# Bottle-top dispenser for reagents, 30 ml

## Background
Laboratories measure out the same volume of reagent many times a day. Pouring into a measuring cylinder is slow and spills acid. We need a hand-worked bottle-top dispenser that stays on the bottle and gives the same set dose at every stroke.

## Goals
- Any dose up to 30 ml, also between the marks. There is a mark for every 1 ml, at least 2 mm from the next.
- Full dose within 1% once calibrated. The user can correct it by at least 0.2 ml either way.
- No more than 25 N of hand force with water, in a 3 s stroke.
- A 40 N pull at the end of the stroke doesn't shift the setting.
- The outlet closes by itself between strokes.
- The user can open the pump for cleaning without losing the calibration.

## Constraints
- It fits a 500 ml amber bottle with a GL45 neck, 86 mm across and 176 mm high. The same pump also goes onto GL32 necks (DIN 168).
- At rest on that bottle it is at most 450 mm high.
- A vessel 100 mm wide and 150 mm tall stands under the outlet, beside the bottle. The outlet can be aimed to any side.
- The pump weighs at most 350 g without the bottle.
- Liquids: aqueous acids, alkalis and salt solutions, and common solvents, up to 2.0 g/cm³. Hydrofluoric acid and suspensions are excluded.
- Use at 15 to 40 °C, with up to 1 bar inside. It bears 15 minutes of steam at 121 °C, opened as for cleaning.
- 10,000 a year. This is a mid-priced laboratory tool: cost counts, but after dose and chemical resistance.

## Design

## Loads to design for
The stop must bear 40 N. At 1 bar the piston sees 0.1 N/mm² x 380 mm² = 38 N, so 40 N covers both directions.

## Getting 30 ml under the height limit
1. **Bore 22 mm, stroke 79 mm.** 380.1 mm² x 79 mm = 30.03 ml, and 1 ml is 2.63 mm of scale. A 16 mm bore needs 149 mm of stroke; 70 mm more makes the product about 461 mm high, over the limit. A 28 mm bore puts the marks 1.6 mm apart, too close. The cylinder is a bought precision glass tube, 26 x 22 mm. Its ±0.01 mm on the bore changes the dose by 0.09%.

2. **A sleeve over the glass, resting low.** The sleeve is handle, scale and cover in one piece. A bare rod with a knob would need a separate column for scale and stop. A return spring would leave the plunger raised, at 391.5 + 79 = 470.5 mm, so there is none; the piston's friction holds the sleeve.

## A dose that stays where it is set
3. **A stop that slides in a slot.** A threaded stop of 1.5 mm pitch would need 53 turns for the full range, and notches would allow only fixed doses. Here a knob on an M3 screw pinches the sleeve's 2.5 mm wall between a pointer outside and a stop inside. At about 180 N of clamp and a friction of 0.2 on two faces, it holds 180 x 0.2 x 2 = 72 N. PP creeps, so a disc spring under the knob stores 0.15 mm of travel.

4. **A short way for the stop's load.** The stop meets a ring on top of the glass. The pull runs through glass, housing, cross pin, valve block, ribbed nut and adapter to the bottle. Ring and housing each hold by a bead in a groove 0.4 mm deep: 40 N / (π x 25.6 x 0.4) = 1.2 N/mm². The 3 mm pin bears on about 1.8 mm of housing at each end: 40 / (2 x 3 x 1.8) = 3.7 N/mm². PP yields at about 20 N/mm² at 40 °C, so it carries both. No thread lies between this ring and the block's top, where the piston lands, and the rod's own thread is locked, so turning the sleeve can't change the dose.

5. **Calibration at the rod.** The M6 x 1 piston rod turns in an insert in the piston mount, and a lock nut holds it. One turn changes the dose by 0.38 ml. The rod can rise 1.3 mm before it meets the top cap and go down 1.3 mm: 1.3 x 0.38 = 0.49 ml either way. A rod 0.7 mm longer could rise only 0.6 mm, for +0.23 ml, and the first calibration can use up part of that. The web at the sleeve's top is 2 mm thick and clears the stop ring by 0.2 mm with the rod at its highest; a 2.5 mm web would land on the ring 0.3 mm before the piston is down.

## Reagent touches only what can bear it
6. **A PTFE valve block.** A moulded PP block would be cheaper, but strong oxidising acids and some solvents attack PP. PTFE can't be injection moulded, so the block is turned and drilled. The outlet has its own 3 mm passage from the cylinder's floor, so the next stroke sweeps out any air pushed into it.

7. **Valves as cartridges.** Each PTFE body closes round its ball, screws into the block and seals with its tip on the port's floor. A deep 13 mm socket takes it out whole. The balls are borosilicate: at 2.23 g/cm³ they sink in a liquid of 2.0. The outlet ball has a Hastelloy spring: 0.05 N/mm x 3 mm = 0.15 N on a 3.54 mm seat circle, which opens at 0.15 bar.

8. **A PTFE jacket with a dry ring behind it.** Only a 1.4 mm band, 22.04 mm across, rubs on the glass. Its oversize alone would not do: PTFE shrinks by an estimated 0.07 mm between 23 and 15 °C. A silicone ring inside the jacket, squeezed 23%, keeps the band out. The liquid never reaches it.

## Out to the flask and down to the bottle
9. **Discharge tube 3 x 2 mm, in an arm.** 30 ml in 3 s is 3.2 m/s in a 2 mm bore. In a 1 mm bore it would be 12.7 m/s, and the velocity pressure alone (0.81 bar) would cost 31 N. The tip lies 115 mm from the axis; a 100 mm vessel beside the bottle needs 93 mm. The PP arm lifts off a rail when the sleeve is up, and bares the outlet valve.

10. **GL32 nut, GL45 adapter.** The ribbed nut clamps the block's flange on the neck; slackened, it lets the pump turn to any side. Air enters the bottle through a vent in the block that opens under the housing.

## How it is made at 10,000 a year
- **Moulded in PP:** housing, arm, stop ring, base ring, pointer. They ask for draft, even walls and a free face for the gate.
- **Moulded, then threaded on the lathe:** adapter (GL45), ribbed nut, sleeve, top cap. They need round faces to hold and run-out behind the thread. Slides form the adapter's GL32 thread.
- **Moulded and tapped:** chuck nut, with room under the tap.
- **Moulded round metal:** knob on its screw, stop on its nut, mount on its insert, piston core on the rod.
- **Turned from PTFE rod:** block, valve bodies, cage, outlet seat, jacket, tip cap. They ask for flat port floors and thread reliefs, and the tip cap for a round flange with the tether's eye drilled in it.
- **Turned from 316 bar:** piston rod.
- **Bought:** bottle, cut and grooved cylinder, balls, springs, FEP tubes, O-rings, pin, screw, nuts, insert, the tip cap's tether.

## Order of assembly
1. Drop the ribbed nut over the block and fit the block's O-ring.
2. Push the hot housing onto the glass and set both on the block. Ream the pin's hole through housing and block while the glass is held down, then drive the pin.
3. Close the cartridges round their balls and the outlet spring, and screw them in.
4. Start the chuck nut, push in the discharge tube and tighten. Fit the arm, feeding the tube through its clip and nose.
5. Slip the base ring over the glass and push on the hot stop ring.
6. Hold the stop against the glass, lower the sleeve and snap in the base ring. Fit pointer, disc spring and knob.
7. Build the piston aside, push it in and screw on the top cap.
8. Fit the filling tube, adapter and bottle. Calibrate by weighing water, then fit the tip cap.

## Check against the brief
The model below lacks a softer piston O-ring, a larger knob and a higher top edge on the pointer. All of them hold up its release.
- **Dose and marks:** met; 0 to 30 ml, marks 2.63 mm apart (at least 2 mm asked).
- **Full dose within 1%:** 30.03 ml by size; to be tested by weighing.
- **Correction of 0.2 ml:** met from the nominal position, with 0.49 ml either way. The first calibration can use up part of it: 0.29 ml, or 0.76 mm of length, is free for that. The tolerances of glass, sleeve and rod must be added up against it before release, and what is left is to be tested.
- **25 N of hand force:** missed at one extreme. Estimates are 22 N normally, but 29 N with the tightest piston at 40 °C. A softer piston O-ring must save at least those 4 N; tests must show that it does so with the tightest piston at 40 °C, and that it still seals at 15 °C.
- **40 N on the setting:** missed at the margins. It is 72 N when fresh and firmly tightened, but an estimated 32 to 39 N after 1000 hours if the knob was tightened lightly. A larger knob must leave 125 N of clamp even then, for 125 x 0.2 x 2 = 50 N, and the pointer's top edge must rise so that the knob doesn't hide it. Both sizes are to be worked out, and pull tests must settle it.
- **Self-closing outlet:** met by the spring, which opens at 0.15 bar; 141 mm of liquid at 2.0 g/cm³, from raised piston to tip, gives 0.03 bar. Drip to be tested.
- **Cleaning:** met; the piston comes out with its mount and keeps its setting.
- **GL45 and GL32:** threads follow DIN 168; fit to be tested on glass necks.
- **Height:** met; 391.5 mm, or 392.8 mm at the end of the calibration, of 450 mm allowed.
- **Vessel and aiming:** met; with the tip cap on, the lowest point is about 168 mm above the bench, and the vessel is 150 mm tall.
- **350 g:** about 280 g estimated; to be weighed.
- **Liquids:** they touch glass, PTFE, FEP and Hastelloy; their vapour also reaches the PP adapter, ribbed nut and housing, and the steel pin. To be tested for each reagent; a piece that the vapour attacks needs another material. Some attack PP, so the tip cap is turned from PTFE, at a higher cost than a moulded one. PTFE is slippery on FEP, so the cap's hold on the tube is to be tested.
- **15 to 40 °C, 1 bar, steam:** to be tested. The block's pilot has 0.4 mm of play in the glass and swells about 0.3 mm in steam.
- **Cost:** not costed.

Trade-offs and open points, the first two open until the buyer has answered:
- Lifting normally takes an estimated 9 to 10 N. A full bottle of water with its pump weighs about 10.6 N, too little to count on; an emptier one, or the tightest piston at 40 °C, wants the other hand. The instructions must ask for a hand on the bottle at every lift; the buyer is to say whether that will do.
- The vent has no cap, so vapour can leave. Reagents with harmful vapour belong in a fume cupboard, and the instructions must say so. If the buyer wants more, the vent needs a cap for storage.
- The block has as little as 0.07 mm of play in the housing, so some pairs will need a light push.
- The beads of base ring and jacket are ramps with little square ledge. Their hold must be worked out and pull-tested; if it falls short, the ledges must grow.

design.py (build123d, millimetres) builds the pieces and their assembly, and ends with product, the parts list, where each made piece names the folder of its shop programs. Its other words: bodies: what moves as one, the first standing still; joins: how the copies of a body hold; joints: a tree, each at 0 in the pose drawn; after: joints that move first; holds_by: the pair that keeps a setting, or hand, or load; loose: taken away before the rest moves; flexible: thin and springy; stops: copies that meet at the end of a range; springs: their two ends; cables: drawn only; order: each copy with the way it comes from, and how far; show: about six seconds of the product at work; comes_out: pulls right out; yearly: how many are made in a year; spec: the ratings, loads, sizes and flows of such a product; turn: leaves its place by turning; lead: screwed in along its way; aside: pushed off its place meanwhile; tolerances: datums, sizes and fits that matter, by piece. Part 1 of 2:

FILE: design.py
"""Bottle-top dispenser, 30 ml, on a 500 ml amber bottle."""
from math import cos, pi, radians, sin, sqrt, tan

from build123d import *


WALL = 2
DRAFT, CORE_DRAFT = 0.7, 0.5  # degrees: of moulded walls, and of the bores of sleeve and adapter
SLOPE, LEAN = tan(radians(DRAFT)), tan(radians(CORE_DRAFT))
ON_FLOOR = (Align.CENTER, Align.CENTER, Align.MIN)

# Dose: bore area x stroke = 30 ml
BORE, STROKE, DOSE_ML = 22, 79, 30
ML = 1000 / (pi * BORE**2 / 4)  # stroke for one millilitre

# Bottle
BOTTLE_D, BOTTLE_H, HEEL_Z, SHOULDER_Z = 86, 176, 30, 104
NECK_D, NECK_Z, BEAD_D, BEAD_Z = 43, 140, 50, 148
MARK_Z, MARK_STEP, MARKS, BOTTLE_TURN = 28.5, 9.8, 7, -110
GLASS, BOTTLE_FLOOR, MOUTH_D = 2.7, 4, 33

# Bottle threads GL45 and GL32 to DIN 168
GL45, GL32, GL_PITCH, GL_DEPTH = 45, 32, 4, 1.35
GL_RIDGE, GL_FLANK = 2.7, tan(radians(30))  # the ridge's width at its foot
GL45_PLAY, GL32_PLAY = 0.7, 0.4  # a nut's diameters are so much over the neck's; on blown glass, the wide end of the standard's band
GL45_SLACK, GL32_SLACK = 0.25, 0.17  # a tightened nut's groove lies so far over the ridge, and bears on its lower flank

# Adapter from GL45 to GL32, heights from its lower edge
ADAPTER_Z, ADAPTER_D, SKIRT_H, RIM_D, RIM_H = 155, 54, 26, 55.5, 3
ADAPTER_H, ADAPTER_CEILING, ADAPTER_THREAD = 43, 23.5, 18
SPIGOT_BORE, SPIGOT_RELIEF_D, SPIGOT_RELIEF = 24, 29, 5

# Ribbed nut, GL32
NUT_Z, NUT_D, NUT_H = 182, 39.5, 32
RIB_D, RIB_H, RIB_W, RIBS = 41.5, 26.5, 5, 12
NUT_THREAD, NUT_WEB = 19.5, 3
SPIGOT_THREAD = NUT_Z + NUT_THREAD - ADAPTER_Z + GL_PITCH / 2 - GL32_SLACK  # where the groove on the adapter starts, in the air above it

# Valve block, heights from its underside
BLOCK_D, BLOCK_H, BLOCK_SHOULDER = 26, 37.5, 32.5
BLOCK_FLANGE_D, BLOCK_FLANGE_H, RECESS_D, RECESS_DEPTH = 29.2, 6.5, 21.5, 1.5
PILOT_D, PILOT_H, NOSE_GROOVE_D, NOSE_GROOVE_W, NOSE_D = BORE - 0.4, 1.4, 19.1, 2.4, 21
FINE = 1  # pitch of the valves' threads
INLET_D, INLET_DEPTH, CHAMBER_D, CHAMBER_TOP = 14, 10, 7.5, 17
RISER_D, RISER_X, RISER_BOTTOM = 4.5, 4.5, 13
PORT_D, PORT_Z, PORT_FLOOR = 12, 24.5, 4  # outlet port; its floor from the axis
DROP_D, DROP_X = 3, -1
PIN_D, PIN_L, PIN_X, PIN_Z = 3, 30, -1, 20
VENT_D, VENT_X, VENT_Z = 2, 9.5, 12.5
BLOCK_Z = ADAPTER_Z + ADAPTER_H

# Valve cartridges, lengths from the tip, which seals on the floor of its port
VALVE_HEAD_D, VALVE_AF, RELIEF_W, RELIEF_DEPTH = 15, 13, 2, 0.7
VALVE_NOSE = 3 * FINE  # the full thread starts here, behind the tap's lead in the port
TIGHT, SUNK = 0.08, 0.1
INLET_BALL, INLET_LIFT, INLET_BORE = 6, 1.5, 3.5
CAGE_D, CAGE_L, CAGE_HOLE_D, CAGE_HOLE_R = 9, 2.5, 2.8, 2.3
INLET_SHANK, INLET_HEAD_END, INLET_HEX_H = 11, 19, 6
STUB_D, STUB_L, BARB_D, BARB_L = 6.1, 12, 6.4, 4  # barbed stub for FEP tube 8 x 6
FILL_D, FILL_BORE, FILL_END = 8, 6, 7
OUTLET_BALL, OUTLET_LIFT, OUTLET_CHAMBER_D, POCKET_D, OUTLET_BORE = 5, 2, 6, 4.2, 2
SEAT_D, SEAT_L, SEAT_MOUTH, BYPASS_W, BYPASS_DEPTH = 8, 3.5, 4.4, 3, 3
OUTLET_THREAD, OUTLET_SHANK, OUTLET_HEAD_END = 11, 18, 23
CHUCK_D, CHUCK_THREAD_END = 8, 32
CONE_D, CONE_TIP_D, CONE_START, CONE_END = 6.6, 4.6, 35, 37
SOCKET_D, SOCKET_MOUTH, SOCKET_FLOOR = 2.9, 3.6, 28  # takes FEP tube 3 x 2
CHUCK_NUT_D, CHUCK_NUT_H, CHUCK_NUT_THREAD, CHUCK_NUT_START = 12, 13.5, 8, 25
SPRING_D, WIRE, COILS, SPRING_FREE, SPRING_FITTED = 3.9, 0.25, 16, 14, 11  # 0.05 N/mm: the outlet opens at 0.15 bar
INLET_REST = CAGE_L + INLET_LIFT + INLET_BALL / 2
OUTLET_REST = SEAT_L - SEAT_MOUTH / 2 + OUTLET_BALL / sqrt(2)
SPRING_START = OUTLET_REST + sqrt((OUTLET_BALL / 2) ** 2 - (SPRING_D / 2 - WIRE) ** 2)
CHAMBER_FLOOR = OUTLET_REST + OUTLET_LIFT + sqrt(OUTLET_BALL**2 - POCKET_D**2) / 2
POCKET_FLOOR = SPRING_START + SPRING_FITTED

# Housing, arm and discharge tube, heights from the housing's lower edge
HOUSING_Z, HOUSING_D, HOUSING_H = 214.5, 39.5, 19.5
COLLAR_D, COLLAR_TOP = 32, 30
HUB_D, NOTCH_W, PIN_HOLE_DEPTH = 30, PORT_D + 0.4, 35.5
RAIL_W, RAIL_HEAD_W, RAIL_NECK, RAIL_END, RAIL_BOTTOM, RAIL_TOP = 15.6, 18.2, 20, 21.7, 1.6, 13  # T-rail for the arm
RAIL_PLAY, RAIL_BARB = 0.08, 0.6
ARM_ROWS = [(8, 17, 21.5), (14, 13.5, 21.5), (23, 11, 21.5), (36, 9, 20.5), (50, 7.5, 19),
            (65, 6, 18), (83, 5.1, 18), (101, 5.1, 18), (119, 5.1, 18)]  # reach, half width, top
ARM_ROOT, ARM_DRAFT, ARM_UNDERSIDE, ARM_KNEE, ROOF_END = 17, 1, 5, 63, 85
NOSE_R, NOSE_BOTTOM, NOSE_BACK, NOSE_BACK_TOP = 5.6, -21, 105.5, 102.5
REACH, TUBE_D, TUBE_BORE, TUBE_Z, BEND_R = 112, 3, 2, 13, 14
RISE_START, RISE_END, CHANNEL_W, PINCH_W = 50, 80, 3.3, 2.8
CLIP_X, CLIP_L, CLIP_GAP = 96, 5, 1.8
TIP_LEAN, TIP_L, TIP_IN_CAP = 8, 19, 11
OUTLET_Z = BLOCK_Z + PORT_Z

# Tip cap
TIP_CAP_D, TIP_CAP_END_D, TIP_CAP_H = 9.5, 8, 16.5
TIP_FLANGE_D, TIP_FLANGE_H, EYE_X, EYE_D = 17, 2, 6.5, 1.2
TAPER_MOUTH_D, TAPER_END_D, TAPER_START, TAPER_END = 3.2, 2.7, 8, 14  # sticks on the tube's last 0.6 mm

# Glass cylinder and its stop ring
CYLINDER_Z, CYLINDER_D = BLOCK_Z + BLOCK_SHOULDER, 26
KEEP_Z, KEEP_DEPTH = 2.5, 0.4  # a ground groove near each end
STOP_RING_D, STOP_RING_H, GATE_FLAT = 34, 6.5, 0.6

# Piston, heights from the jacket's face
PISTON_Z, JACKET_D, JACKET_BORE, JACKET_H, JACKET_FACE, JACKET_BEAD = BLOCK_Z + BLOCK_H, 21.8, 20.8, 20, 1.5, 0.4
BAND_D, BAND_Z, BAND_W = BORE + 0.04, 4.7, 1.4
CORE_D, CORE_TOP, CORE_FLOOR, CORE_HUB_D, CORE_RIM_BORE = 20.7, 19, 4, 11.6, 16
GROOVE_D, GROOVE_W, BLEED_D = 18.5, 2, 1.2
ROD_D, ROD_L, ROD_THREAD, ROD_HEAD = 8, 148.3, 6, 24.3
ROD_WAIST_D, ROD_WAIST_Z, ROD_WAIST_W, ROD_SLOT_W, ROD_SLOT_DEPTH = 6.4, 5, 3, 1.5, 2

# Bought fasteners
M6_AF, M6_NUT_H, INSERT_D, INSERT_L = 10, 5.2, 7, 10
SCREW_D, SCREW_L, M3_AF, M3_HEAD_H = 3, 16, 5.5, 2
WASHER_D, WASHER_BORE, WASHER_T, WASHER_FREE, WASHER_FITTED = 8, 3.2, 0.4, 0.6, 0.45  # a disc spring keeps the stop clamped as the PP creeps and cools
T_NUT_D, T_NUT_L, T_NUT_FLANGE_D, T_NUT_FLANGE_T = 4.2, 3.5, 9, 0.8

# Sleeve, top cap and base ring, heights from the sleeve's lower edge
SLEEVE_Z, SLEEVE_D, SLEEVE_H, SLEEVE_TURN = 254.5, 40, 121.5, -36
SLEEVE_RIM_D, SLEEVE_RIM_H = 40.6, 4
SLEEVE_BORE, SLEEVE_WEB, SNAP_Z, SNAP = 36.6, 2, 3, 0.4
CAP_THREAD, CAP_PITCH, CAP_SEAT_H, CAP_SEAT_BORE, CAP_RELIEF_D, CAP_RELIEF = 34, 1.5, 10, 28, 31.8, 2.3
TOP_CAP_D, TOP_CAP_H, TOP_CAP_WALL, TOP_CAP_GAP = 39.5, 15.3, 2.4, 0.2
RING_H, RING_FOOT_D = 5.5, 32
RING_SPIGOT, RING_BORE = 5, 26.4

# Piston mount, heights from the top of the cap's seat
MOUNT_Z, MOUNT_D, MOUNT_PILOT, INSERT_TOP, BOSS_D = SLEEVE_H + CAP_SEAT_H, 31, 2, 0.5, 12.5
MOUNT_H = TOP_CAP_GAP + TOP_CAP_H - TOP_CAP_WALL - CAP_SEAT_H

# Scale and volume stop, from the knob's axis on the floor of the pointer's track
KNOB_Z, TRACK_R, TRACK_W, TRACK_DEPTH = 11, 20.7, 14.4, 0.4
PANEL_W, PANEL_BOTTOM, PANEL_TOP = 20, -8, 93
SLOT_W, SLOT_BOTTOM, SLOT_TOP = 4.5, -5.2, 90.5
TICK_W, TICK_DEPTH, TICK_SHORT, TICK_LONG = 0.6, 0.4, 2, 4
POINTER_W, POINTER_H, POINTER_T = 14, 11, 3
KNOB_D, KNOB_END_D, KNOB_H, DIMPLE_D, DIMPLE_DEPTH = 10, 8.5, 13.5, 5.5, 4
FLUTES, PEG_W, PEG_H, PEG_L = 12, 4.2, 2.4, 1.4
STOP_W, STOP_T, STOP_BOTTOM, STOP_TOP = 12, 3.9, -5.8, 21.5
TENON_Z, TENON_H, TENON_L = 8, 4, 1.1
STOP_R = SLEEVE_BORE / 2 - KNOB_Z * LEAN
SCREW_HEAD_Z = SCREW_L - WASHER_FITTED - POINTER_T - (TRACK_R - STOP_R) - STOP_T
STOP_RING_Z = SLEEVE_Z + KNOB_Z + STOP_TOP + STROKE
CYLINDER_H = STOP_RING_Z + STOP_RING_H - CYLINDER_Z
TRACK = Pos(0, -TRACK_R, KNOB_Z) * Rot(90 - CORE_DRAFT, 0, 0)  # leans with the sleeve's bore


def outline(*corners):
    """A closed outline in the current sketch; a corner's third number rounds it."""
    shape = Polygon(*[c[:2] for c in corners], align=None, mode=Mode.PRIVATE).face()
    for x, y, radius in (c for c in corners if len(c) > 2):
        shape = shape.fillet_2d(radius, [shape.vertices().sort_by_distance((x, y, 0))[0]])
    add(shape if shape.normal_at().Z > 0 else -shape)


def drilled(place, d, depth, pointed=True):
    """A hole from place along its -z, with a drill's point or a flat floor."""
    tip = d / 2 / tan(radians(59)) if pointed else 0
    side = Face(Wire.make_polygon([(0, 0, 0), (d / 2, 0, 0), (d / 2, 0, -depth), (0, 0, -depth - tip)]))
    add(place * Solid.revolve(side, 360, Axis.Z), mode=Mode.SUBTRACT)


def thread_turns(corners, top, turns):
    """A section swept along a bottle thread, turn by turn; it ends on +x at the height top."""
    with BuildPart() as turn:
        with BuildLine():
            Helix(GL_PITCH, GL_PITCH, corners[0][0])
        with BuildSketch(Plane.XZ):
            outline(*corners)
        sweep(is_frenet=True)
    return [Pos(0, 0, top - k * GL_PITCH) * turn.part for k in range(1, turns + 1)]


def thread_groove(root, side):
    """Corners of a bottle thread's groove, open outward (side 1) or inward (-1); its flat root clears the glass's round ridge"""
    half, depth = (GL_PITCH - GL_RIDGE) / 2, GL_DEPTH + 0.4
    return [(root, -half), (root + side * depth, -half - depth * GL_FLANK), (root + side * depth, half + depth * GL_FLANK), (root, half)]


def make_bottle():
    r, neck, crest, lip = BOTTLE_D / 2, NECK_D / 2, GL45 / 2, GL45 / 2 - GL_DEPTH
    foot, flat = GL_RIDGE / 2 + 0.5 * GL_FLANK, GL_RIDGE / 2 - GL_DEPTH * GL_FLANK
    with BuildPart() as bottle:
        with BuildSketch(Plane.XZ):
            outline((0, 1), (r - 18, 1), (r - 15, 0), (r - 2.5, 0, 10), (r, HEEL_Z, 200), (r, SHOULDER_Z, 28), (neck, NECK_Z, 10), (neck, BEAD_Z),
                    (BEAD_D / 2, BEAD_Z, 0.8), (lip, ADAPTER_Z + 2), (lip, BOTTLE_H, 1), (MOUTH_D / 2, BOTTLE_H, 1), (MOUTH_D / 2, NECK_Z + 4, 10),
                    (r - GLASS, SHOULDER_Z - 1, 25), (r - GLASS, HEEL_Z, 200), (r - GLASS - 2.2, BOTTLE_FLOOR, 7), (0, BOTTLE_FLOOR))
        revolve(axis=Axis.Z)
        add(thread_turns([(lip - 0.5, -foot), (crest, -flat, 0.9), (crest, flat, 0.9), (lip - 0.5, foot)],
                         ADAPTER_Z + ADAPTER_THREAD - GL45_SLACK + GL_PITCH * BOTTLE_TURN / 360, 3))
        with BuildPart(mode=Mode.SUBTRACT):  # a tick at every 50 ml, from 100 to 400
            with BuildSketch(Plane.YZ):
                for k in range(MARKS):
                    with Locations((0, MARK_Z + k * MARK_STEP)):
                        Rectangle(6.5 if k % 2 else 12.5, 0.8, align=(Align.MIN, Align.CENTER))
                with Locations((0, MARK_Z)):
                    Rectangle(0.8, (MARKS - 1) * MARK_STEP, align=(Align.MIN, Align.MIN))
            extrude(amount=BOTTLE_D)
            Cylinder(r - TICK_DEPTH, BOTTLE_H, align=ON_FLOOR, mode=Mode.SUBTRACT)
    return bottle.part


def adapter_moulding():
    r, lip, relief = ADAPTER_D / 2, BOTTLE_H - ADAPTER_Z, SKIRT_H + SPIGOT_RELIEF
    ceiling, bore, core, spigot = ADAPTER_CEILING, SPIGOT_BORE / 2, (GL45 + GL45_PLAY) / 2 - GL_DEPTH, GL32 / 2
    with BuildPart() as adapter:
        with BuildSketch(Plane.XZ):
            outline((core + 1.7, 0), (RIM_D / 2, 0), (RIM_D / 2 - 0.05, RIM_H - 1, 1), (r, RIM_H), (r - SKIRT_H * SLOPE, SKIRT_H, 2.5),
                    (SPIGOT_RELIEF_D / 2, SKIRT_H, 0.5), (SPIGOT_RELIEF_D / 2, relief - 1), (spigot, relief), (spigot, ADAPTER_H - 1.5), (spigot - 1.5, ADAPTER_H),
                    (bore, ADAPTER_H), (bore - (ADAPTER_H - ceiling) * SLOPE, ceiling), (MOUTH_D / 2, ceiling, 0.5),
                    (MOUTH_D / 2 + 0.5, lip), (core - 2, lip), (core - 1.7, ceiling, 0.5),  # the land that seats on the bottle's lip
                    (core, ceiling, 0.5), (core + (ceiling - 1.5) * LEAN, 1.5))
        revolve(axis=Axis.Z)
        add(thread_turns(thread_groove(GL32 / 2 - GL_DEPTH, 1), SPIGOT_THREAD, 5), mode=Mode.SUBTRACT)
    return adapter.part


def make_adapter():
    with BuildPart() as adapter:
        add(adapter_moulding())
        add(thread_turns(thread_groove((GL45 + GL45_PLAY) / 2, -1), ADAPTER_THREAD, 5), mode=Mode.SUBTRACT)
    return adapter.part


def nut_moulding():
    r, web, hole = NUT_D / 2, BLOCK_Z + BLOCK_FLANGE_H - NUT_Z, BLOCK_D / 2 + 0.2
    core, top = (GL32 + GL32_PLAY) / 2 - GL_DEPTH, NUT_D / 2 - NUT_H * SLOPE
    with BuildPart() as nut:
        with BuildSketch():
            Circle(RIB_D / 2)
            with PolarLocations(r + 1, RIBS, 180 / RIBS):
                RectangleRounded(3, pi * NUT_D / RIBS - RIB_W, 1, mode=Mode.SUBTRACT)
        extrude(amount=RIB_H, taper=DRAFT)
        Cylinder(r - 1.5, RIB_H, align=ON_FLOOR, mode=Mode.SUBTRACT)
        with BuildSketch(Plane.XZ):
            outline((core + 1.7, 0), (r, 0), (top, NUT_H, 0.6), (top - WALL, NUT_H), (top - WALL - 0.2, web + NUT_WEB, 1),
                    (hole, web + NUT_WEB), (hole, web), (core, web, 0.2), (core + (web - 1.5) * SLOPE, 1.5))
        revolve(axis=Axis.Z)
    return nut.part


def make_ribbed_nut():
    with BuildPart() as nut:
        add(nut_moulding())
        add(thread_turns(thread_groove((GL32 + GL32_PLAY) / 2, -1), NUT_THREAD, 6), mode=Mode.SUBTRACT)
    return nut.part


def make_valve_block():
    r, flange, groove = BLOCK_D / 2, BLOCK_FLANGE_D / 2, BLOCK_SHOULDER + PILOT_H
    below, port = Rot(180, 0, 0), Pos(-r, 0, PORT_Z) * Rot(0, -90, 0)
    with BuildPart() as block:
        with BuildSketch(Plane.XZ):
            outline((0, 0), (flange - 0.3, 0), (flange, 0.3), (flange, BLOCK_FLANGE_H), (r, BLOCK_FLANGE_H), (r, BLOCK_SHOULDER - 0.4), (r - 0.4, BLOCK_SHOULDER),
                    (PILOT_D / 2, BLOCK_SHOULDER), (PILOT_D / 2, groove), (NOSE_GROOVE_D / 2, groove), (NOSE_GROOVE_D / 2, groove + NOSE_GROOVE_W),
                    (NOSE_D / 2, groove + NOSE_GROOVE_W), (NOSE_D / 2, BLOCK_H - 0.5), (NOSE_D / 2 - 0.3, BLOCK_H), (0, BLOCK_H))
        revolve(axis=Axis.Z)
        for d, depth in ((RECESS_D, RECESS_DEPTH), (INLET_D, INLET_DEPTH - 1.5 * FINE), (INLET_D - FINE, INLET_DEPTH), (CHAMBER_D, CHAMBER_TOP)):
            drilled(below, d, depth, pointed=False)  # inlet port, M14 x 1
        drilled(Pos(RISER_X, 0, BLOCK_H), RISER_D, BLOCK_H - RISER_BOTTOM)
        for d, floor in ((PORT_D, PORT_FLOOR + 1.5 * FINE), (PORT_D - FINE, PORT_FLOOR)):
            drilled(port, d, r - floor, pointed=False)  # outlet port, M12 x 1
        drilled(Pos(DROP_X, 0, BLOCK_H), DROP_D, BLOCK_H - PORT_Z)  # the outlet has its own way out of the cylinder, so air that is pushed in can't return
        drilled(port, DROP_D, r + DROP_X)
        drilled(Pos(PIN_X, r, PIN_Z) * Rot(-90, 0, 0), PIN_D, BLOCK_D)
        drilled(Pos(-VENT_X, 0, 0) * below, VENT_D, VENT_Z + 1.5)  # air into the bottle
        drilled(Pos(-r, 0, VENT_Z) * Rot(0, -90, 0), VENT_D - 0.2, r - VENT_X)
    return block.part


def spanner_hexagon(start, height):
    with BuildSketch(Plane.XY.offset(start), mode=Mode.PRIVATE) as waste:
        Circle(VALVE_HEAD_D)
        RegularPolygon(VALVE_AF / 2, 6, major_radius=False, mode=Mode.SUBTRACT)
    return extrude(waste.sketch, height, mode=Mode.PRIVATE)


def make_inlet_valve():
    r, root, head, stub, barb = INLET_D / 2, INLET_D / 2 - RELIEF_DEPTH, VALVE_HEAD_D / 2, STUB_D / 2, BARB_D / 2
    end, apex = INLET_HEAD_END + STUB_L, INLET_REST + INLET_BALL / sqrt(2)
    with BuildPart() as valve:
        with BuildSketch(Plane.XZ):
            outline((CAGE_D / 2, 0), (root, 0), (root, VALVE_NOSE - RELIEF_DEPTH), (r, VALVE_NOSE), (r, INLET_SHANK - RELIEF_W), (root, INLET_SHANK - RELIEF_W),
                    (root, INLET_SHANK), (head, INLET_SHANK), (head, INLET_HEAD_END), (stub, INLET_HEAD_END),
                    (stub, end - BARB_L), (barb, end - BARB_L), (barb, end - BARB_L + 0.5), (stub - 0.4, end), (INLET_BORE / 2, end),
                    (INLET_BORE / 2, apex - INLET_BORE / 2), (CHAMBER_D / 2, apex - CHAMBER_D / 2), (CHAMBER_D / 2, CAGE_L), (CAGE_D / 2, CAGE_L))
        revolve(axis=Axis.Z)
        add(spanner_hexagon(INLET_HEAD_END - INLET_HEX_H, INLET_HEX_H), mode=Mode.SUBTRACT)
    return valve.part


def make_ball_cage():
    r = (CAGE_D + TIGHT) / 2
    with BuildPart() as cage:
        with BuildSketch(Plane.XZ):
            outline((0, SUNK), (r, SUNK), (r, CAGE_L - 0.3), (r - 0.3, CAGE_L), (0, CAGE_L))
        revolve(axis=Axis.Z)
        with PolarLocations(CAGE_HOLE_R, 3):  # the lifted ball lies between the holes
            Cylinder(CAGE_HOLE_D / 2, CAGE_L, align=ON_FLOOR, mode=Mode.SUBTRACT)
    return cage.part

def make_outlet_valve():
    r, root, head, chuck, relief = PORT_D / 2, PORT_D / 2 - RELIEF_DEPTH, VALVE_HEAD_D / 2, CHUCK_D / 2, OUTLET_HEAD_END + RELIEF_W
    with BuildPart() as valve:
        with BuildSketch(Plane.XZ):
            outline((0, 0), (root, 0), (root, VALVE_NOSE - RELIEF_DEPTH), (r, VALVE_NOSE), (r, OUTLET_SHANK), (head, OUTLET_SHANK), (head, OUTLET_HEAD_END),
                    (chuck - RELIEF_DEPTH, OUTLET_HEAD_END), (chuck - RELIEF_DEPTH, relief),
                    (chuck, relief), (chuck, CHUCK_THREAD_END - RELIEF_DEPTH), (CONE_D / 2, CHUCK_THREAD_END), (CONE_D / 2, CONE_START),
                    (CONE_TIP_D / 2, CONE_END), (SOCKET_MOUTH / 2, CONE_END), (0, CONE_END - SOCKET_MOUTH / 2))
        revolve(axis=Axis.Z)
        for d, depth in ((SEAT_D, SEAT_L), (OUTLET_CHAMBER_D, CHAMBER_FLOOR), (POCKET_D, POCKET_FLOOR), (OUTLET_BORE, CONE_END)):
            drilled(Rot(180, 0, 0), d, depth, pointed=False)
        with BuildSketch(Plane.XY.offset(CHAMBER_FLOOR)):  # the liquid passes the ball here when it lies on its stop
            SlotOverall(OUTLET_CHAMBER_D - 0.1, BYPASS_W)
        extrude(amount=BYPASS_DEPTH, mode=Mode.SUBTRACT)
        drilled(Pos(0, 0, CONE_END), SOCKET_D, CONE_END - SOCKET_FLOOR, pointed=False)
        add(spanner_hexagon(OUTLET_SHANK, OUTLET_HEAD_END - OUTLET_SHANK), mode=Mode.SUBTRACT)
    return valve.part


def make_outlet_seat():
    r, bore, mouth = (SEAT_D + TIGHT) / 2, DROP_D / 2, SEAT_MOUTH / 2
    with BuildPart() as seat:
        with BuildSketch(Plane.XZ):
            outline((bore, SUNK), (r, SUNK), (r, SEAT_L - 0.3), (r - 0.3, SEAT_L), (mouth, SEAT_L), (bore, SEAT_L - mouth + bore))
        revolve(axis=Axis.Z)
    return seat.part


def make_chuck_nut():
    r, core, hole = CHUCK_NUT_D / 2, (CHUCK_D - FINE) / 2, TUBE_D / 2 + 0.2
    taper = (CONE_D - CONE_TIP_D) / 2 / (CONE_END - CONE_START)
    on_cone = lambda radius: (radius, CONE_END - CHUCK_NUT_START - (radius - CONE_TIP_D / 2) / taper)
    with BuildPart() as nut:
        with BuildSketch():
            Circle(r)
            with PolarLocations(r + 0.5, 8, 22.5):
                Circle(1, mode=Mode.SUBTRACT)
        extrude(amount=CHUCK_NUT_H, taper=DRAFT)
        with BuildSketch(Plane.XZ):
            outline((0, 0), (CHUCK_D / 2, 0), (CHUCK_D / 2, CHUCK_NUT_THREAD), (core, CHUCK_NUT_THREAD), on_cone(core), on_cone(hole), (hole, CHUCK_NUT_H), (0, CHUCK_NUT_H))
        revolve(axis=Axis.Z, mode=Mode.SUBTRACT)
    return nut.part


def arm_loft(wall):
    """The arm's outside, or with a wall the room inside it: an arch that flares into the housing."""
    low, slope = NOSE_BOTTOM - 3, tan(radians(ARM_DRAFT))
    with BuildPart() as arm:
        for reach, half, top in ARM_ROWS:
            half, top = half - wall, top - wall
            with BuildSketch(Plane.YZ.offset(-reach)):
                foot, head = half - low * slope, half - top * slope
                outline((-foot, low), (foot, low), (head, top, 0.8 * min(head, 10 - wall)), (-head, top, 0.8 * min(head, 10 - wall)))
        loft()
    return arm.part


def under_arm(far=150):
    """Corners of all that lies under the arm and its nose, seen from the side."""
    return [(far, 0), (-RAIL_END, 0), (-ARM_KNEE, ARM_UNDERSIDE, 60), (-NOSE_BACK_TOP, ARM_UNDERSIDE, 3.5),
            (-NOSE_BACK, NOSE_BOTTOM), (-far, NOSE_BOTTOM), (-far, -far), (far, -far)]


def arm_room(wall=WALL):
    """What the arm encloses; it is open below, and ends under the tube's channel."""
    floor, back, low = TUBE_Z - TUBE_D / 2 - 0.2 - wall, REACH - TUBE_D / 2 - 0.2 - wall, NOSE_BOTTOM - 2
    with BuildPart() as room:
        add(arm_loft(wall))
        with BuildSketch(Plane.XZ):
            outline((0, low), (0, 30), (3.5 - ROOF_END, 30), (-ROOF_END - 2.5, floor), (-back, floor, BEND_R - 1.8 - wall), (-back - 0.35, low))
        extrude(amount=HOUSING_D, both=True, mode=Mode.INTERSECT)
    return room.part


def tube_channel():
    """The channel that leads the tube round the bend and down through the nose; it is open above."""
    low, floor, half, flare = NOSE_BOTTOM - 1, TUBE_Z - TUBE_D / 2 - 0.2, CHANNEL_W / 2, (30 - NOSE_BOTTOM) * SLOPE
    with BuildPart() as channel:
        with BuildSketch(Plane.XZ):
            outline((-REACH - half, low), (-REACH + half - 0.2, low), (-REACH + half + 0.2, floor, BEND_R - 1.9),
                    (-ROOF_END + 1, floor), (-ROOF_END + 1, 30), (-REACH - half - flare, 30))
        extrude(amount=5, both=True)
        with BuildSketch(Plane.YZ):  # its lower end pinches the tube and aims the jet
            outline((-PINCH_W / 2, low), (PINCH_W / 2, low), (PINCH_W / 2 + flare, 30), (-PINCH_W / 2 - flare, 30))
        extrude(amount=-2 * REACH, mode=Mode.INTERSECT)
    return channel.part


def clip_window():
    """The room under the tube's clip, open through the channel's floor."""
    half = CHANNEL_W / 2 + 0.25
    with BuildPart() as window:
        with BuildSketch(Plane.YZ.offset(-CLIP_X)):
            outline((-half - 0.1, ARM_UNDERSIDE), (half + 0.1, ARM_UNDERSIDE), (half, TUBE_Z + 0.4), (0.6, TUBE_Z + 1.5), (-0.6, TUBE_Z + 1.5), (-half, TUBE_Z + 0.4))
        extrude(amount=CLIP_L, both=True)
        with BuildSketch(Plane.XZ), Locations((-CLIP_X, ARM_UNDERSIDE)):
            Trapezoid(CLIP_L + 1.4, 12, 87, align=(Align.CENTER, Align.MIN))
        extrude(amount=CLIP_L, both=True, mode=Mode.INTERSECT)
    return window.part


def housing_outside(gap=0):
    """Corners of the housing and its collar, up to the collar's edge."""
    r, collar = HOUSING_D / 2 + gap, COLLAR_D / 2 + gap
    return [(0, 0), (r, 0), (r - HOUSING_H * SLOPE, HOUSING_H, 0.8), (collar, HOUSING_H, 0.4), (collar - 0.15, COLLAR_TOP - 1.7, 1.5), (CYLINDER_D / 2 + 1, COLLAR_TOP)]


def behind_arm(gap=0):
    """Corners of all that lies behind the seam between arm and housing, seen from the side."""
    return [(0, 0), (0, COLLAR_TOP), (-ARM_ROOT - gap + COLLAR_TOP * SLOPE, COLLAR_TOP), (-ARM_ROOT - gap, 0)]


def valve_notch(gap=0):
    """The housing's opening for the outlet valve; it is open below."""
    r, z = NOTCH_W / 2 + gap, OUTLET_Z - HOUSING_Z
    with BuildPart() as notch:
        with BuildSketch(Plane.YZ):
            outline((-r - 0.15, -1), (r + 0.15, -1), (r - 0.1, z + r, r - 0.5), (0.1 - r, z + r, r - 0.5))
        extrude(amount=-2 * HOUSING_D)
    return notch.part


def cylinder_socket(depth):
    """Corners of a bore that is shrunk on the cylinder, from the glass's end; its bead lies square against the groove's outer wall."""
    r = CYLINDER_D / 2
    return [(r, KEEP_Z), (r - KEEP_DEPTH, KEEP_Z), (r - KEEP_DEPTH + 0.03, KEEP_Z + 0.8), (r - 0.04, KEEP_Z + 2), (r - 0.04 + (depth - KEEP_Z - 2) * SLOPE, depth - 0.4), (r + 0.4, depth)]


def housing_moulding():
    r, hub, ceiling, foot = HOUSING_D / 2 - WALL, HUB_D / 2, HOUSING_H - WALL, CYLINDER_Z - HOUSING_Z
    with BuildPart() as housing:
        add(arm_loft(0))
        with BuildSketch(Plane.XZ):  # the arm's flare
            outline(*behind_arm())
        extrude(amount=HOUSING_D, both=True, mode=Mode.INTERSECT)
        with BuildSketch(Plane.XZ):
            outline(*housing_outside(), (0, COLLAR_TOP))
        revolve(axis=Axis.Z)
        with BuildSketch(Plane.XY.offset(RAIL_BOTTOM)):  # the arm's rail
            with Locations((-RAIL_END, 0)):
                Rectangle(RAIL_END - hub, RAIL_W, align=(Align.MIN, Align.CENTER))
                Rectangle(RAIL_END - RAIL_NECK, RAIL_HEAD_W, align=(Align.MIN, Align.CENTER))
        extrude(amount=RAIL_TOP - RAIL_BOTTOM, taper=DRAFT)
        with BuildSketch(Plane.XZ):  # a hub couples valve block and cylinder
            outline((0, 0), (CYLINDER_D / 2 + (foot + KEEP_Z) * SLOPE, 0), *[(x, foot + z) for x, z in cylinder_socket(COLLAR_TOP - foot)], (0, COLLAR_TOP))
            outline((hub, 0), (r, 0), (r - ceiling * SLOPE, ceiling, 0.8), (hub + ceiling * SLOPE, ceiling, 0.8))
        revolve(axis=Axis.Z, mode=Mode.SUBTRACT)
        add(valve_notch(), mode=Mode.SUBTRACT)
    return housing.part


def make_housing():
    with BuildPart() as housing:
        add(housing_moulding())
        drilled(Pos(PIN_X, HOUSING_D / 2, BLOCK_Z + PIN_Z - HOUSING_Z) * Rot(-90, 0, 0), PIN_D, PIN_HOLE_DEPTH)  # from the back
    return housing.part


def make_arm():
    hook = RAIL_W / 2 + RAIL_PLAY + RAIL_BOTTOM * SLOPE
    with BuildPart() as hooks:  # they slide down behind the rail's head
        with BuildSketch():
            with GridLocations(0, 2 * hook + 8, 1, 2), Locations((RAIL_PLAY - RAIL_NECK + RAIL_BOTTOM * SLOPE, 0)):
                Rectangle(8, 8, align=(Align.MIN, Align.CENTER))
        extrude(amount=COLLAR_TOP, taper=-DRAFT)
        with BuildSketch(Plane.YZ.offset(2 * RAIL_PLAY - RAIL_NECK)):  # barbs click under the rail
            for side in (1, -1):
                outline((side * (hook + 1), 0), (side * hook, 0), (side * (hook - RAIL_BARB), RAIL_BOTTOM - 0.7), (side * (hook - RAIL_BARB), RAIL_BOTTOM - 0.2), (side * (hook + 1), RAIL_BOTTOM + 0.5))
        extrude(amount=3)
    with BuildPart() as arm:
        add(arm_loft(0))
        with BuildSketch(Plane.XZ):  # the roof ends, and the sides follow the tube round its bend
            outline((-ROOF_END, 25), (-ROOF_END - 5, TUBE_Z), (-REACH + 0.3, TUBE_Z, BEND_R - 0.5), (-REACH, TUBE_Z - BEND_R),
                    (-REACH - 10, TUBE_Z - BEND_R - 1.5), (-REACH - 10, 25))
            outline(*under_arm())
            outline(*behind_arm(2 * RAIL_PLAY))
        extrude(amount=HOUSING_D, both=True, mode=Mode.SUBTRACT)
        with BuildPart(mode=Mode.SUBTRACT):  # the nose is round in front
            with Locations((-REACH - 10, 0, NOSE_BOTTOM - 4)):
                Box(20, 20, 30, align=ON_FLOOR)
            with Locations((-REACH, 0, NOSE_BOTTOM - 4)):
                Cone(NOSE_R + 0.3, NOSE_R - 0.2, 30, align=ON_FLOOR, mode=Mode.SUBTRACT)
        add([arm_room() - hooks.part, tube_channel()], mode=Mode.SUBTRACT)
        with BuildSketch(Plane.XZ):  # the roof rests on the housing's shoulder
            outline(*housing_outside(RAIL_PLAY), (0, COLLAR_TOP))
        revolve(axis=Axis.Z, mode=Mode.SUBTRACT)
        with BuildSketch(Plane.XY.offset(TUBE_Z - 0.5)):  # a clip holds the tube down when the cap is pushed on
            with GridLocations(0, CLIP_GAP + 3, 1, 2), Locations((-CLIP_X, 0)):
                Rectangle(CLIP_L, 3)
        extrude(amount=2.6, taper=3)
        add(clip_window(), mode=Mode.SUBTRACT)
    return arm.part


def make_cylinder():
    r, bore = CYLINDER_D / 2, BORE / 2
    end = [(bore, 1), (bore + 0.4, 0), (r - 0.4, 0), (r, 0.8), (r, KEEP_Z), (r - KEEP_DEPTH, KEEP_Z), (r - KEEP_DEPTH, KEEP_Z + 0.8), (r, KEEP_Z + 2.1)]
    with BuildPart() as cylinder:
        with BuildSketch(Plane.XZ):
            outline(*end, *[(x, CYLINDER_H - z) for x, z in end[::-1]])
        revolve(axis=Axis.Z)
    return cylinder.part


def make_stop_ring():
    r = STOP_RING_D / 2
    with BuildPart() as ring:
        with BuildSketch(Plane.XZ):
            outline((r, 0), (r - STOP_RING_H * SLOPE, STOP_RING_H, 1), (CYLINDER_D / 2 + 0.06, STOP_RING_H), *[(x, STOP_RING_H - z) for x, z in cylinder_socket(STOP_RING_H)])
        revolve(axis=Axis.Z)
        split(bisect_by=Plane(Pos(r - GATE_FLAT, 0, 0) * Rot(0, -90 - DRAFT, 0)))  # a flat keeps the gate's stub off the sleeve
    return ring.part


def jacket_outside():
    """Corners of the jacket's skirt, from its open end."""
    r, band, top, bottom = JACKET_D / 2, BAND_D / 2, BAND_Z + BAND_W / 2, BAND_Z - BAND_W / 2
    return [(r, JACKET_H), (r, top + 0.7), (band, top), (band, bottom), (r, bottom - 0.7), (r, 0.8), (r - 0.4, 0)]


def jacket_inside():
    """Corners of its bore, from the open end, which leads the O-ring in; the bead closes over the core, and the glass keeps it from opening."""
    r, bead = JACKET_BORE / 2, JACKET_BORE / 2 - JACKET_BEAD
    return [(r, JACKET_H), (bead, JACKET_H - 0.8), (bead, CORE_TOP - 0.1), (r, CORE_TOP - 0.1 - JACKET_BEAD), (r, JACKET_FACE)]


def make_piston_jacket():
    with BuildPart() as jacket:
        with BuildSketch(Plane.XZ):
            outline(*jacket_outside(), (0, 0), (0, JACKET_FACE), *jacket_inside()[::-1])
        revolve(axis=Axis.Z)
    return jacket.part


def make_piston_core():
    r, groove, low, high = CORE_D / 2, GROOVE_D / 2, BAND_Z - GROOVE_W / 2, BAND_Z + GROOVE_W / 2
    hub, rim, lean = CORE_HUB_D / 2, CORE_RIM_BORE / 2, (CORE_TOP - CORE_FLOOR) * SLOPE
    with BuildPart() as core:
        with BuildSketch(Plane.XZ):  # a dry O-ring in the groove keeps the jacket's band on the glass
            outline((0, JACKET_FACE), (r - 0.5, JACKET_FACE), (r, JACKET_FACE + 0.9), (r, low), (groove, low + 0.03), (groove, high - 0.03), (r, high),
                    (r, CORE_TOP - 0.45), (r - 0.45, CORE_TOP), (rim, CORE_TOP), (rim - lean, CORE_FLOOR + 0.5, 0.7), (hub + lean, CORE_FLOOR + 0.5, 0.7), (hub, CORE_TOP), (0, CORE_TOP))
        revolve(axis=Axis.Z)
        with Locations((-(hub + rim) / 2, 0, JACKET_FACE)):  # lets the air out as the jacket is pushed on
            Cone(BLEED_D / 2 - 0.05, BLEED_D / 2, CORE_FLOOR, align=ON_FLOOR, mode=Mode.SUBTRACT)
        add(Pos(0, 0, CORE_FLOOR) * make_piston_rod(), mode=Mode.SUBTRACT)  # moulded on the rod's foot
    return core.part


def make_piston_rod():
    r, thread, root, head, waist = ROD_D / 2, ROD_THREAD / 2, ROD_THREAD / 2 - RELIEF_DEPTH, ROD_L - ROD_HEAD, ROD_WAIST_D / 2
    with BuildPart() as rod:
        with BuildSketch(Plane.XZ):
            outline((0, 0), (r, 0), (r, ROD_WAIST_Z), (waist, ROD_WAIST_Z), (waist, ROD_WAIST_Z + ROD_WAIST_W), (r, ROD_WAIST_Z + ROD_WAIST_W),
                    (r, head), (root, head), (root, head + RELIEF_W), (thread, head + RELIEF_W),
                    (thread, ROD_L - RELIEF_DEPTH), (root, ROD_L), (0, ROD_L))
        revolve(axis=Axis.Z)
        with Locations((0, 0, ROD_L)):  # a screwdriver turns it to calibrate the dose
            Box(ROD_D, ROD_SLOT_W, 2 * ROD_SLOT_DEPTH, mode=Mode.SUBTRACT)
    return rod.part


def make_piston_mount():
    r, pilot, boss = MOUNT_D / 2, CAP_SEAT_BORE / 2 - 0.1, BOSS_D / 2
    bottom = INSERT_TOP - INSERT_L + 0.2  # the insert stands proud, so that the lock nut jams on metal
    with BuildPart() as mount:
        with BuildSketch(Plane.XZ):  # the top cap clamps its rim on the sleeve
            outline((INSERT_D / 2, bottom), (boss - 0.15, bottom, 0.5), (boss, -MOUNT_PILOT, 1), (pilot - 0.4, -MOUNT_PILOT), (pilot, 0.6 - MOUNT_PILOT), (pilot, 0), (r, 0),
                    (r - MOUNT_H * SLOPE, MOUNT_H), (r - 2.4, MOUNT_H), (r - 2.5, 1.5), (r - 3.5, INSERT_TOP), (INSERT_D / 2, INSERT_TOP))
        revolve(axis=Axis.Z)
    return mount.part


def snap_bead(r):
    """Corners of the base ring's bead or its groove on a wall of radius r, from below: a steep ramp that holds, and a flat one that leads it in."""
    return [(r, SNAP_Z - 0.6), (r + SNAP, SNAP_Z), (r + SNAP, SNAP_Z + 0.5), (r, SNAP_Z + 1.7)]


def sleeve_bore():
    """Corners of the sleeve's drafted bore, with the groove for the base ring and the mouth that the piston comes out by."""
    bore, web, mouth = SLEEVE_BORE / 2, SLEEVE_H - SLEEVE_WEB, CAP_SEAT_BORE / 2
    wall = [(r - z * LEAN, z) for r, z in [(bore, 0), *snap_bead(bore), (bore, web - 0.8), (bore - 0.8, web)]]
    return wall + [(mouth + 0.8, web), (mouth + 0.1, web + 0.8), (mouth, MOUNT_Z), (0, MOUNT_Z)]


def make_sleeve():
    r, rim, seat, relief, track = SLEEVE_D / 2, SLEEVE_RIM_D / 2, CAP_THREAD / 2, CAP_RELIEF_D / 2, Plane(TRACK)
    with BuildPart() as sleeve:
        with BuildSketch(Plane.XZ):
            outline((0, 0), (r, 0), (r, SLEEVE_H - SLEEVE_RIM_H - 1.5), (rim, SLEEVE_H - SLEEVE_RIM_H), (rim, SLEEVE_H, 0.5),
                    (relief, SLEEVE_H), (relief, SLEEVE_H + CAP_RELIEF), (seat, SLEEVE_H + CAP_RELIEF), (seat, MOUNT_Z - 1), (seat - 1, MOUNT_Z), (0, MOUNT_Z))
        revolve(axis=Axis.Z)
        with BuildSketch(track.offset(TRACK_DEPTH)):  # the scale's panel
            with Locations((0, (PANEL_BOTTOM + PANEL_TOP) / 2)):
                RectangleRounded(PANEL_W, PANEL_TOP - PANEL_BOTTOM, 0.8)
        extrude(amount=-5.5, taper=-3)
        with BuildSketch(Plane.XZ):
            outline((0, 0), *sleeve_bore())
        revolve(axis=Axis.Z, mode=Mode.SUBTRACT)
        with BuildSketch(track):
            with Locations((0, (PANEL_BOTTOM + PANEL_TOP) / 2)):
                Rectangle(TRACK_W, PANEL_TOP - PANEL_BOTTOM - 3)
        extrude(amount=2, mode=Mode.SUBTRACT)
        with BuildSketch(track):
            with Locations((0, (SLOT_BOTTOM + SLOT_TOP) / 2)):
                Rectangle(SLOT_W, SLOT_TOP - SLOT_BOTTOM)
        extrude(amount=-5, mode=Mode.SUBTRACT)
        with BuildSketch(track):  # a tick at every millilitre, a long one at every fifth
            for k in range(DOSE_ML + 1):
                with Locations((-SLOT_W / 2 - 0.5, POINTER_H / 2 + STROKE - k * ML)):
                    Rectangle(TICK_SHORT if k % 5 else TICK_LONG, TICK_W, align=(Align.MAX, Align.CENTER))
        extrude(amount=-TICK_DEPTH, mode=Mode.SUBTRACT)
    return sleeve.part


def make_base_ring():
    spigot, bore = SLEEVE_BORE / 2 - 0.1, RING_BORE / 2
    with BuildPart() as ring:
        with BuildSketch(Plane.XZ):
            outline((bore + 0.4, -RING_H), (RING_FOOT_D / 2, -RING_H, 1), (SLEEVE_D / 2, -0.6), (SLEEVE_D / 2, 0), (spigot, 0), *snap_bead(spigot),
                    (spigot - 0.3, RING_SPIGOT), (spigot - 1.4, RING_SPIGOT), (spigot - 1.6, -1.3, 1), (bore + 2.6, WALL - RING_H, 0.5), (bore + 1.6, WALL - RING_H, 0.5),
                    (bore + 1.4, 1), (bore + 0.06, 1), (bore, 0.4 - RING_H))
        revolve(axis=Axis.Z)
    return ring.part


def make_top_cap():
    r, root, ceiling = TOP_CAP_D / 2, CAP_THREAD / 2, TOP_CAP_H - TOP_CAP_WALL
    core = root - 0.54 * CAP_PITCH
    with BuildPart() as cap:
        with BuildSketch(Plane.XZ):
            outline((root, 0), (r, 0), (r - 0.25, TOP_CAP_H, 2.2), (0, TOP_CAP_H), (0, ceiling),
                    (core - 0.05, ceiling, 0.3), (core, CAP_SEAT_H), (root, CAP_SEAT_H))
        revolve(axis=Axis.Z)
    return cap.part


def make_pointer():
    x, y = POINTER_W / 2, POINTER_H / 2
    with BuildPart() as pointer:
        with BuildSketch():  # its top edge is read against the ticks
            outline((x, y, 0.6), (-x + 0.5, y, 0.4), (-x + 0.5, -1, 1), (-2.5, -y, 1), (x, -y, 1))
        extrude(amount=POINTER_T, taper=2)
        with BuildSketch():  # pegs ride in the slot
            with GridLocations(0, -2 * SLOT_BOTTOM - PEG_H, 1, 2):
                Rectangle(PEG_W, PEG_H)
        extrude(amount=-PEG_L)
        drilled(Pos(0, 0, POINTER_T), SCREW_D + 0.3, POINTER_T, pointed=False)
    return pointer.part

def make_stop():
    axis = Pos(0, 0, -STOP_R) * Rot(90, 0, 0)
    with BuildPart() as stop:
        with BuildSketch(Plane.XY.offset(-STOP_T - 2)):
            with Locations((0, (STOP_BOTTOM + STOP_TOP) / 2)):
                Rectangle(STOP_W, STOP_TOP - STOP_BOTTOM + 0.15)
        extrude(amount=STOP_T + 4, taper=CORE_DRAFT)
        with Locations(axis):
            Cylinder(STOP_R, 60, mode=Mode.INTERSECT)
        with BuildPart():  # the tenon rides in the slot
            with Locations((0, TENON_Z, 0)):
                Box(PEG_W, TENON_H, 4)
            with Locations(axis):
                Cylinder(STOP_R + TENON_L, 60, mode=Mode.INTERSECT)
        with Locations(axis):
            Cylinder(STOP_R - STOP_T, 60, mode=Mode.SUBTRACT)
        for d, depth in ((T_NUT_FLANGE_D, T_NUT_FLANGE_T), (T_NUT_D, T_NUT_L)):  # moulded round its nut, whose flange spans the slot
            drilled(Pos(0, 0, depth - STOP_T), d, STOP_T, pointed=False)
        drilled(Pos(0, 0, 1), SCREW_D + 0.3, STOP_T, pointed=False)
    return stop.part


def make_knob_screw():
    with BuildPart() as screw:
        with BuildSketch():
            RegularPolygon(M3_AF / 2, 6, major_radius=False)
        extrude(amount=M3_HEAD_H)
        with BuildSketch():
            Circle(SCREW_D / 2)
        extrude(amount=-SCREW_L)
    return screw.part


def make_knob():
    r, end = KNOB_D / 2, KNOB_END_D / 2
    with BuildPart() as knob:
        with BuildSketch(Plane.XZ):
            outline((0, 0), (r, 0), (end, KNOB_H, 0.7), (DIMPLE_D / 2, KNOB_H, 0.5), (DIMPLE_D / 2 - 0.3, KNOB_H - DIMPLE_DEPTH, 0.8), (0, KNOB_H - DIMPLE_DEPTH))
        revolve(axis=Axis.Z)
        with PolarLocations(r + 0.3, FLUTES), Locations(Pos(0, 0, 2) * Rot(0, -3, 0)):  # fine flutes for the fingers
            Cylinder(0.7, KNOB_H, align=ON_FLOOR, mode=Mode.SUBTRACT)
        add(Pos(0, 0, SCREW_HEAD_Z) * make_knob_screw(), mode=Mode.SUBTRACT)
    return knob.part


def make_tip_cap():
    r = TIP_CAP_D / 2
    with BuildPart() as cap:
        with BuildSketch(Plane.XY.offset(-TIP_FLANGE_H)):
            Circle(TIP_FLANGE_D / 2)
            with Locations((EYE_X, 0)):  # the tether's eye
                Circle(EYE_D / 2, mode=Mode.SUBTRACT)
        extrude(amount=TIP_FLANGE_H)
        with BuildSketch(Plane.XZ):
            outline((0, -TIP_CAP_H), (TIP_CAP_END_D / 2, -TIP_CAP_H, 1.2), (r, -TIP_FLANGE_H), (0, -TIP_FLANGE_H))
        revolve(axis=Axis.Z)
        with BuildSketch(Plane.XZ):  # a funnel leads the tip into its seat
            outline((0, 0), (r - 1.8, 0), (r - 2.2, 2 - TAPER_START), (TAPER_MOUTH_D / 2, -TAPER_START), (TAPER_END_D / 2, -TAPER_END), (0, -TAPER_END))
        revolve(axis=Axis.Z, mode=Mode.SUBTRACT)
    return cap.part


def make_discharge_tube():
    start, z, lean = PORT_FLOOR + SOCKET_FLOOR, OUTLET_Z - HOUSING_Z, radians(TIP_LEAN)
    with BuildPart() as tube:
        with BuildLine(Plane.XZ):
            FilletPolyline((-start, z), (-RISE_START, z), (-RISE_END, TUBE_Z), (-REACH, TUBE_Z), (-REACH, NOSE_BOTTOM - 1),
                           (-REACH - TIP_L * sin(lean), NOSE_BOTTOM - 1 - TIP_L * cos(lean)), radius=BEND_R)
        with BuildSketch(Plane((-start, 0, z), z_dir=(-1, 0, 0))):
            Circle(TUBE_D / 2)
            Circle(TUBE_BORE / 2, mode=Mode.SUBTRACT)
        sweep()
    return tube.part


def make_filling_tube():
    with BuildPart() as tube:
        with BuildSketch():
            Circle(FILL_D / 2)
            Circle(FILL_BORE / 2, mode=Mode.SUBTRACT)
        extrude(amount=BLOCK_Z + INLET_DEPTH - INLET_HEAD_END)
        split(bisect_by=Plane(Pos(0, 0, FILL_END) * Rot(0, 25, 0)))  # cut at a slant, so the floor can't shut it
    return tube.part


def make_plain_ring(d, bore, height):
    with BuildPart() as ring:
        Cylinder(d / 2, height, align=ON_FLOOR)
        Cylinder(bore / 2, height, align=ON_FLOOR, mode=Mode.SUBTRACT)
    return ring.part


def make_insert():
    with BuildPart() as insert, Locations((0, 0, -INSERT_L)):
        add(make_plain_ring(INSERT_D, ROD_THREAD, INSERT_L))
    return insert.part


def make_stop_nut():
    with BuildPart() as nut:
        add([make_plain_ring(T_NUT_FLANGE_D, SCREW_D, T_NUT_FLANGE_T), make_plain_ring(T_NUT_D, SCREW_D, T_NUT_L)])
    return nut.part


def make_knob_washer():
    r, bore = WASHER_D / 2, WASHER_BORE / 2
    with BuildPart() as washer:
        with BuildSketch(Plane.XZ):  # its rim stands on the pointer, and the knob turns on its inner edge
            outline((r, 0), (r, WASHER_T), (bore, WASHER_FITTED), (bore, WASHER_FITTED - WASHER_T))
        revolve(axis=Axis.Z)
    return washer.part


def make_spring():
    return make_plain_ring(SPRING_D, SPRING_D - 2 * WIRE, SPRING_FITTED)


def make_ball(d):
    with BuildPart() as ball:
        Sphere(d / 2)
    return ball.part


def make_o_ring(bore, cord):
    with BuildPart() as ring:
        Torus((bore + cord) / 2, cord / 2)
    return ring.part


def make_hex_nut(d, af, height):
    with BuildPart() as nut:
        with BuildSketch():
            RegularPolygon(af / 2, 6, major_radius=False)
            Circle(d / 2, mode=Mode.SUBTRACT)
        extrude(amount=height)
    return nut.part


inlet = Pos(0, 0, BLOCK_Z + INLET_DEPTH) * Rot(180, 0, 0)  # z runs down the filling tube
outlet = Pos(-PORT_FLOOR, 0, OUTLET_Z) * Rot(0, -90, 0)  # z runs out along the arm
piston = Pos(0, 0, PISTON_Z)
plunger = Pos(0, 0, SLEEVE_Z) * Rot(0, 0, SLEEVE_TURN)
mount = plunger * Pos(0, 0, MOUNT_Z)
slider = plunger * TRACK
tip = Pos(-REACH, 0, HOUSING_Z + NOSE_BOTTOM - 1) * Rot(0, TIP_LEAN, 0) * Pos(0, 0, TIP_IN_CAP - TIP_L)

if __name__ == "__main__":
    assembly = Compound(children=[
        Rot(0, 0, BOTTLE_TURN) * make_bottle(),  # Bottle-1
        Pos(0, 0, ADAPTER_Z) * make_adapter(),  # Adapter-1
        Pos(0, 0, NUT_Z) * make_ribbed_nut(),  # Ribbed nut-1
        Pos(0, 0, BLOCK_Z) * make_valve_block(),  # Valve block-1
        inlet * make_inlet_valve(),  # Inlet valve-1
        inlet * make_ball_cage(),  # Ball cage-1
        inlet * Pos(0, 0, INLET_REST) * make_ball(INLET_BALL),  # Inlet ball-1
        make_filling_tube(),  # Filling tube-1
        outlet * make_outlet_valve(),  # Outlet valve-1
        outlet * make_outlet_seat(),  # Outlet seat-1
        outlet * Pos(0, 0, OUTLET_REST) * make_ball(OUTLET_BALL),  # Outlet ball-1
        outlet * Pos(0, 0, SPRING_START) * make_spring(),  # Outlet spring-1
        outlet * Pos(0, 0, CHUCK_NUT_START) * make_chuck_nut(),  # Chuck nut-1
        Pos(0, 0, HOUSING_Z) * make_housing(),  # Housing-1
        Pos(PIN_X, PIN_L / 2, BLOCK_Z + PIN_Z) * Rot(90, 0, 0) * make_plain_ring(PIN_D, 1.8, PIN_L),  # Housing pin-1
        Pos(0, 0, HOUSING_Z) * make_arm(),  # Arm-1
        Pos(0, 0, HOUSING_Z) * make_discharge_tube(),  # Discharge tube-1
        tip * make_tip_cap(),  # Tip cap-1
        Pos(0, 0, CYLINDER_Z) * make_cylinder(),  # Cylinder-1
        Pos(0, 0, CYLINDER_Z + PILOT_H + NOSE_GROOVE_W / 2) * make_o_ring(18.77, 1.78),  # Cylinder O-ring-1
        Pos(0, 0, STOP_RING_Z) * make_stop_ring(),  # Stop ring-1
        piston * make_piston_jacket(),  # Piston jacket-1
        piston * make_piston_core(),  # Piston core-1
        piston * Pos(0, 0, BAND_Z) * make_o_ring(18, 1.5),  # Piston O-ring-1
        piston * Pos(0, 0, CORE_FLOOR) * make_piston_rod(),  # Piston rod-1
        mount * make_piston_mount(),  # Piston mount-1
        mount * Pos(0, 0, INSERT_TOP) * make_insert(),  # Calibration insert-1
        mount * Pos(0, 0, INSERT_TOP - INSERT_L - M6_NUT_H) * make_hex_nut(ROD_THREAD, M6_AF, M6_NUT_H),  # Lock nut-1
        plunger * make_sleeve(),  # Sleeve-1
        plunger * Pos(0, 0, SLEEVE_H + TOP_CAP_GAP) * make_top_cap(),  # Top cap-1
        plunger * make_base_ring(),  # Base ring-1
        slider * make_pointer(),  # Pointer-1
        slider * Pos(0, 0, STOP_R - TRACK_R) * make_stop(),  # Stop-1
        slider * Pos(0, 0, STOP_R - TRACK_R - STOP_T) * make_stop_nut(),  # Stop nut-1
        slider * Pos(0, 0, POINTER_T) * make_knob_washer(),  # Knob washer-1
        slider * Pos(0, 0, POINTER_T + WASHER_FITTED) * make_knob(),  # Knob-1
        slider * Pos(0, 0, POINTER_T + WASHER_FITTED + SCREW_HEAD_Z) * make_knob_screw(),  # Knob screw-1
    ])


def point(place, x=0, y=0, z=0):
    return list((place * Pos(x, y, z)).position)


def way(place, x=0, y=0, z=0):
    return list((place * Pos(x, y, z)).position - place.position)


def thread(male, d, pitch, start, end):
    return {"male": male, "d": d, "pitch": pitch, "from": [0, 0, start], "to": [0, 0, end]}


def made(folder, material, finish, *threads):
    return {"folder": folder, "material": material, "finish": finish} | ({"threads": list(threads)} if threads else {})
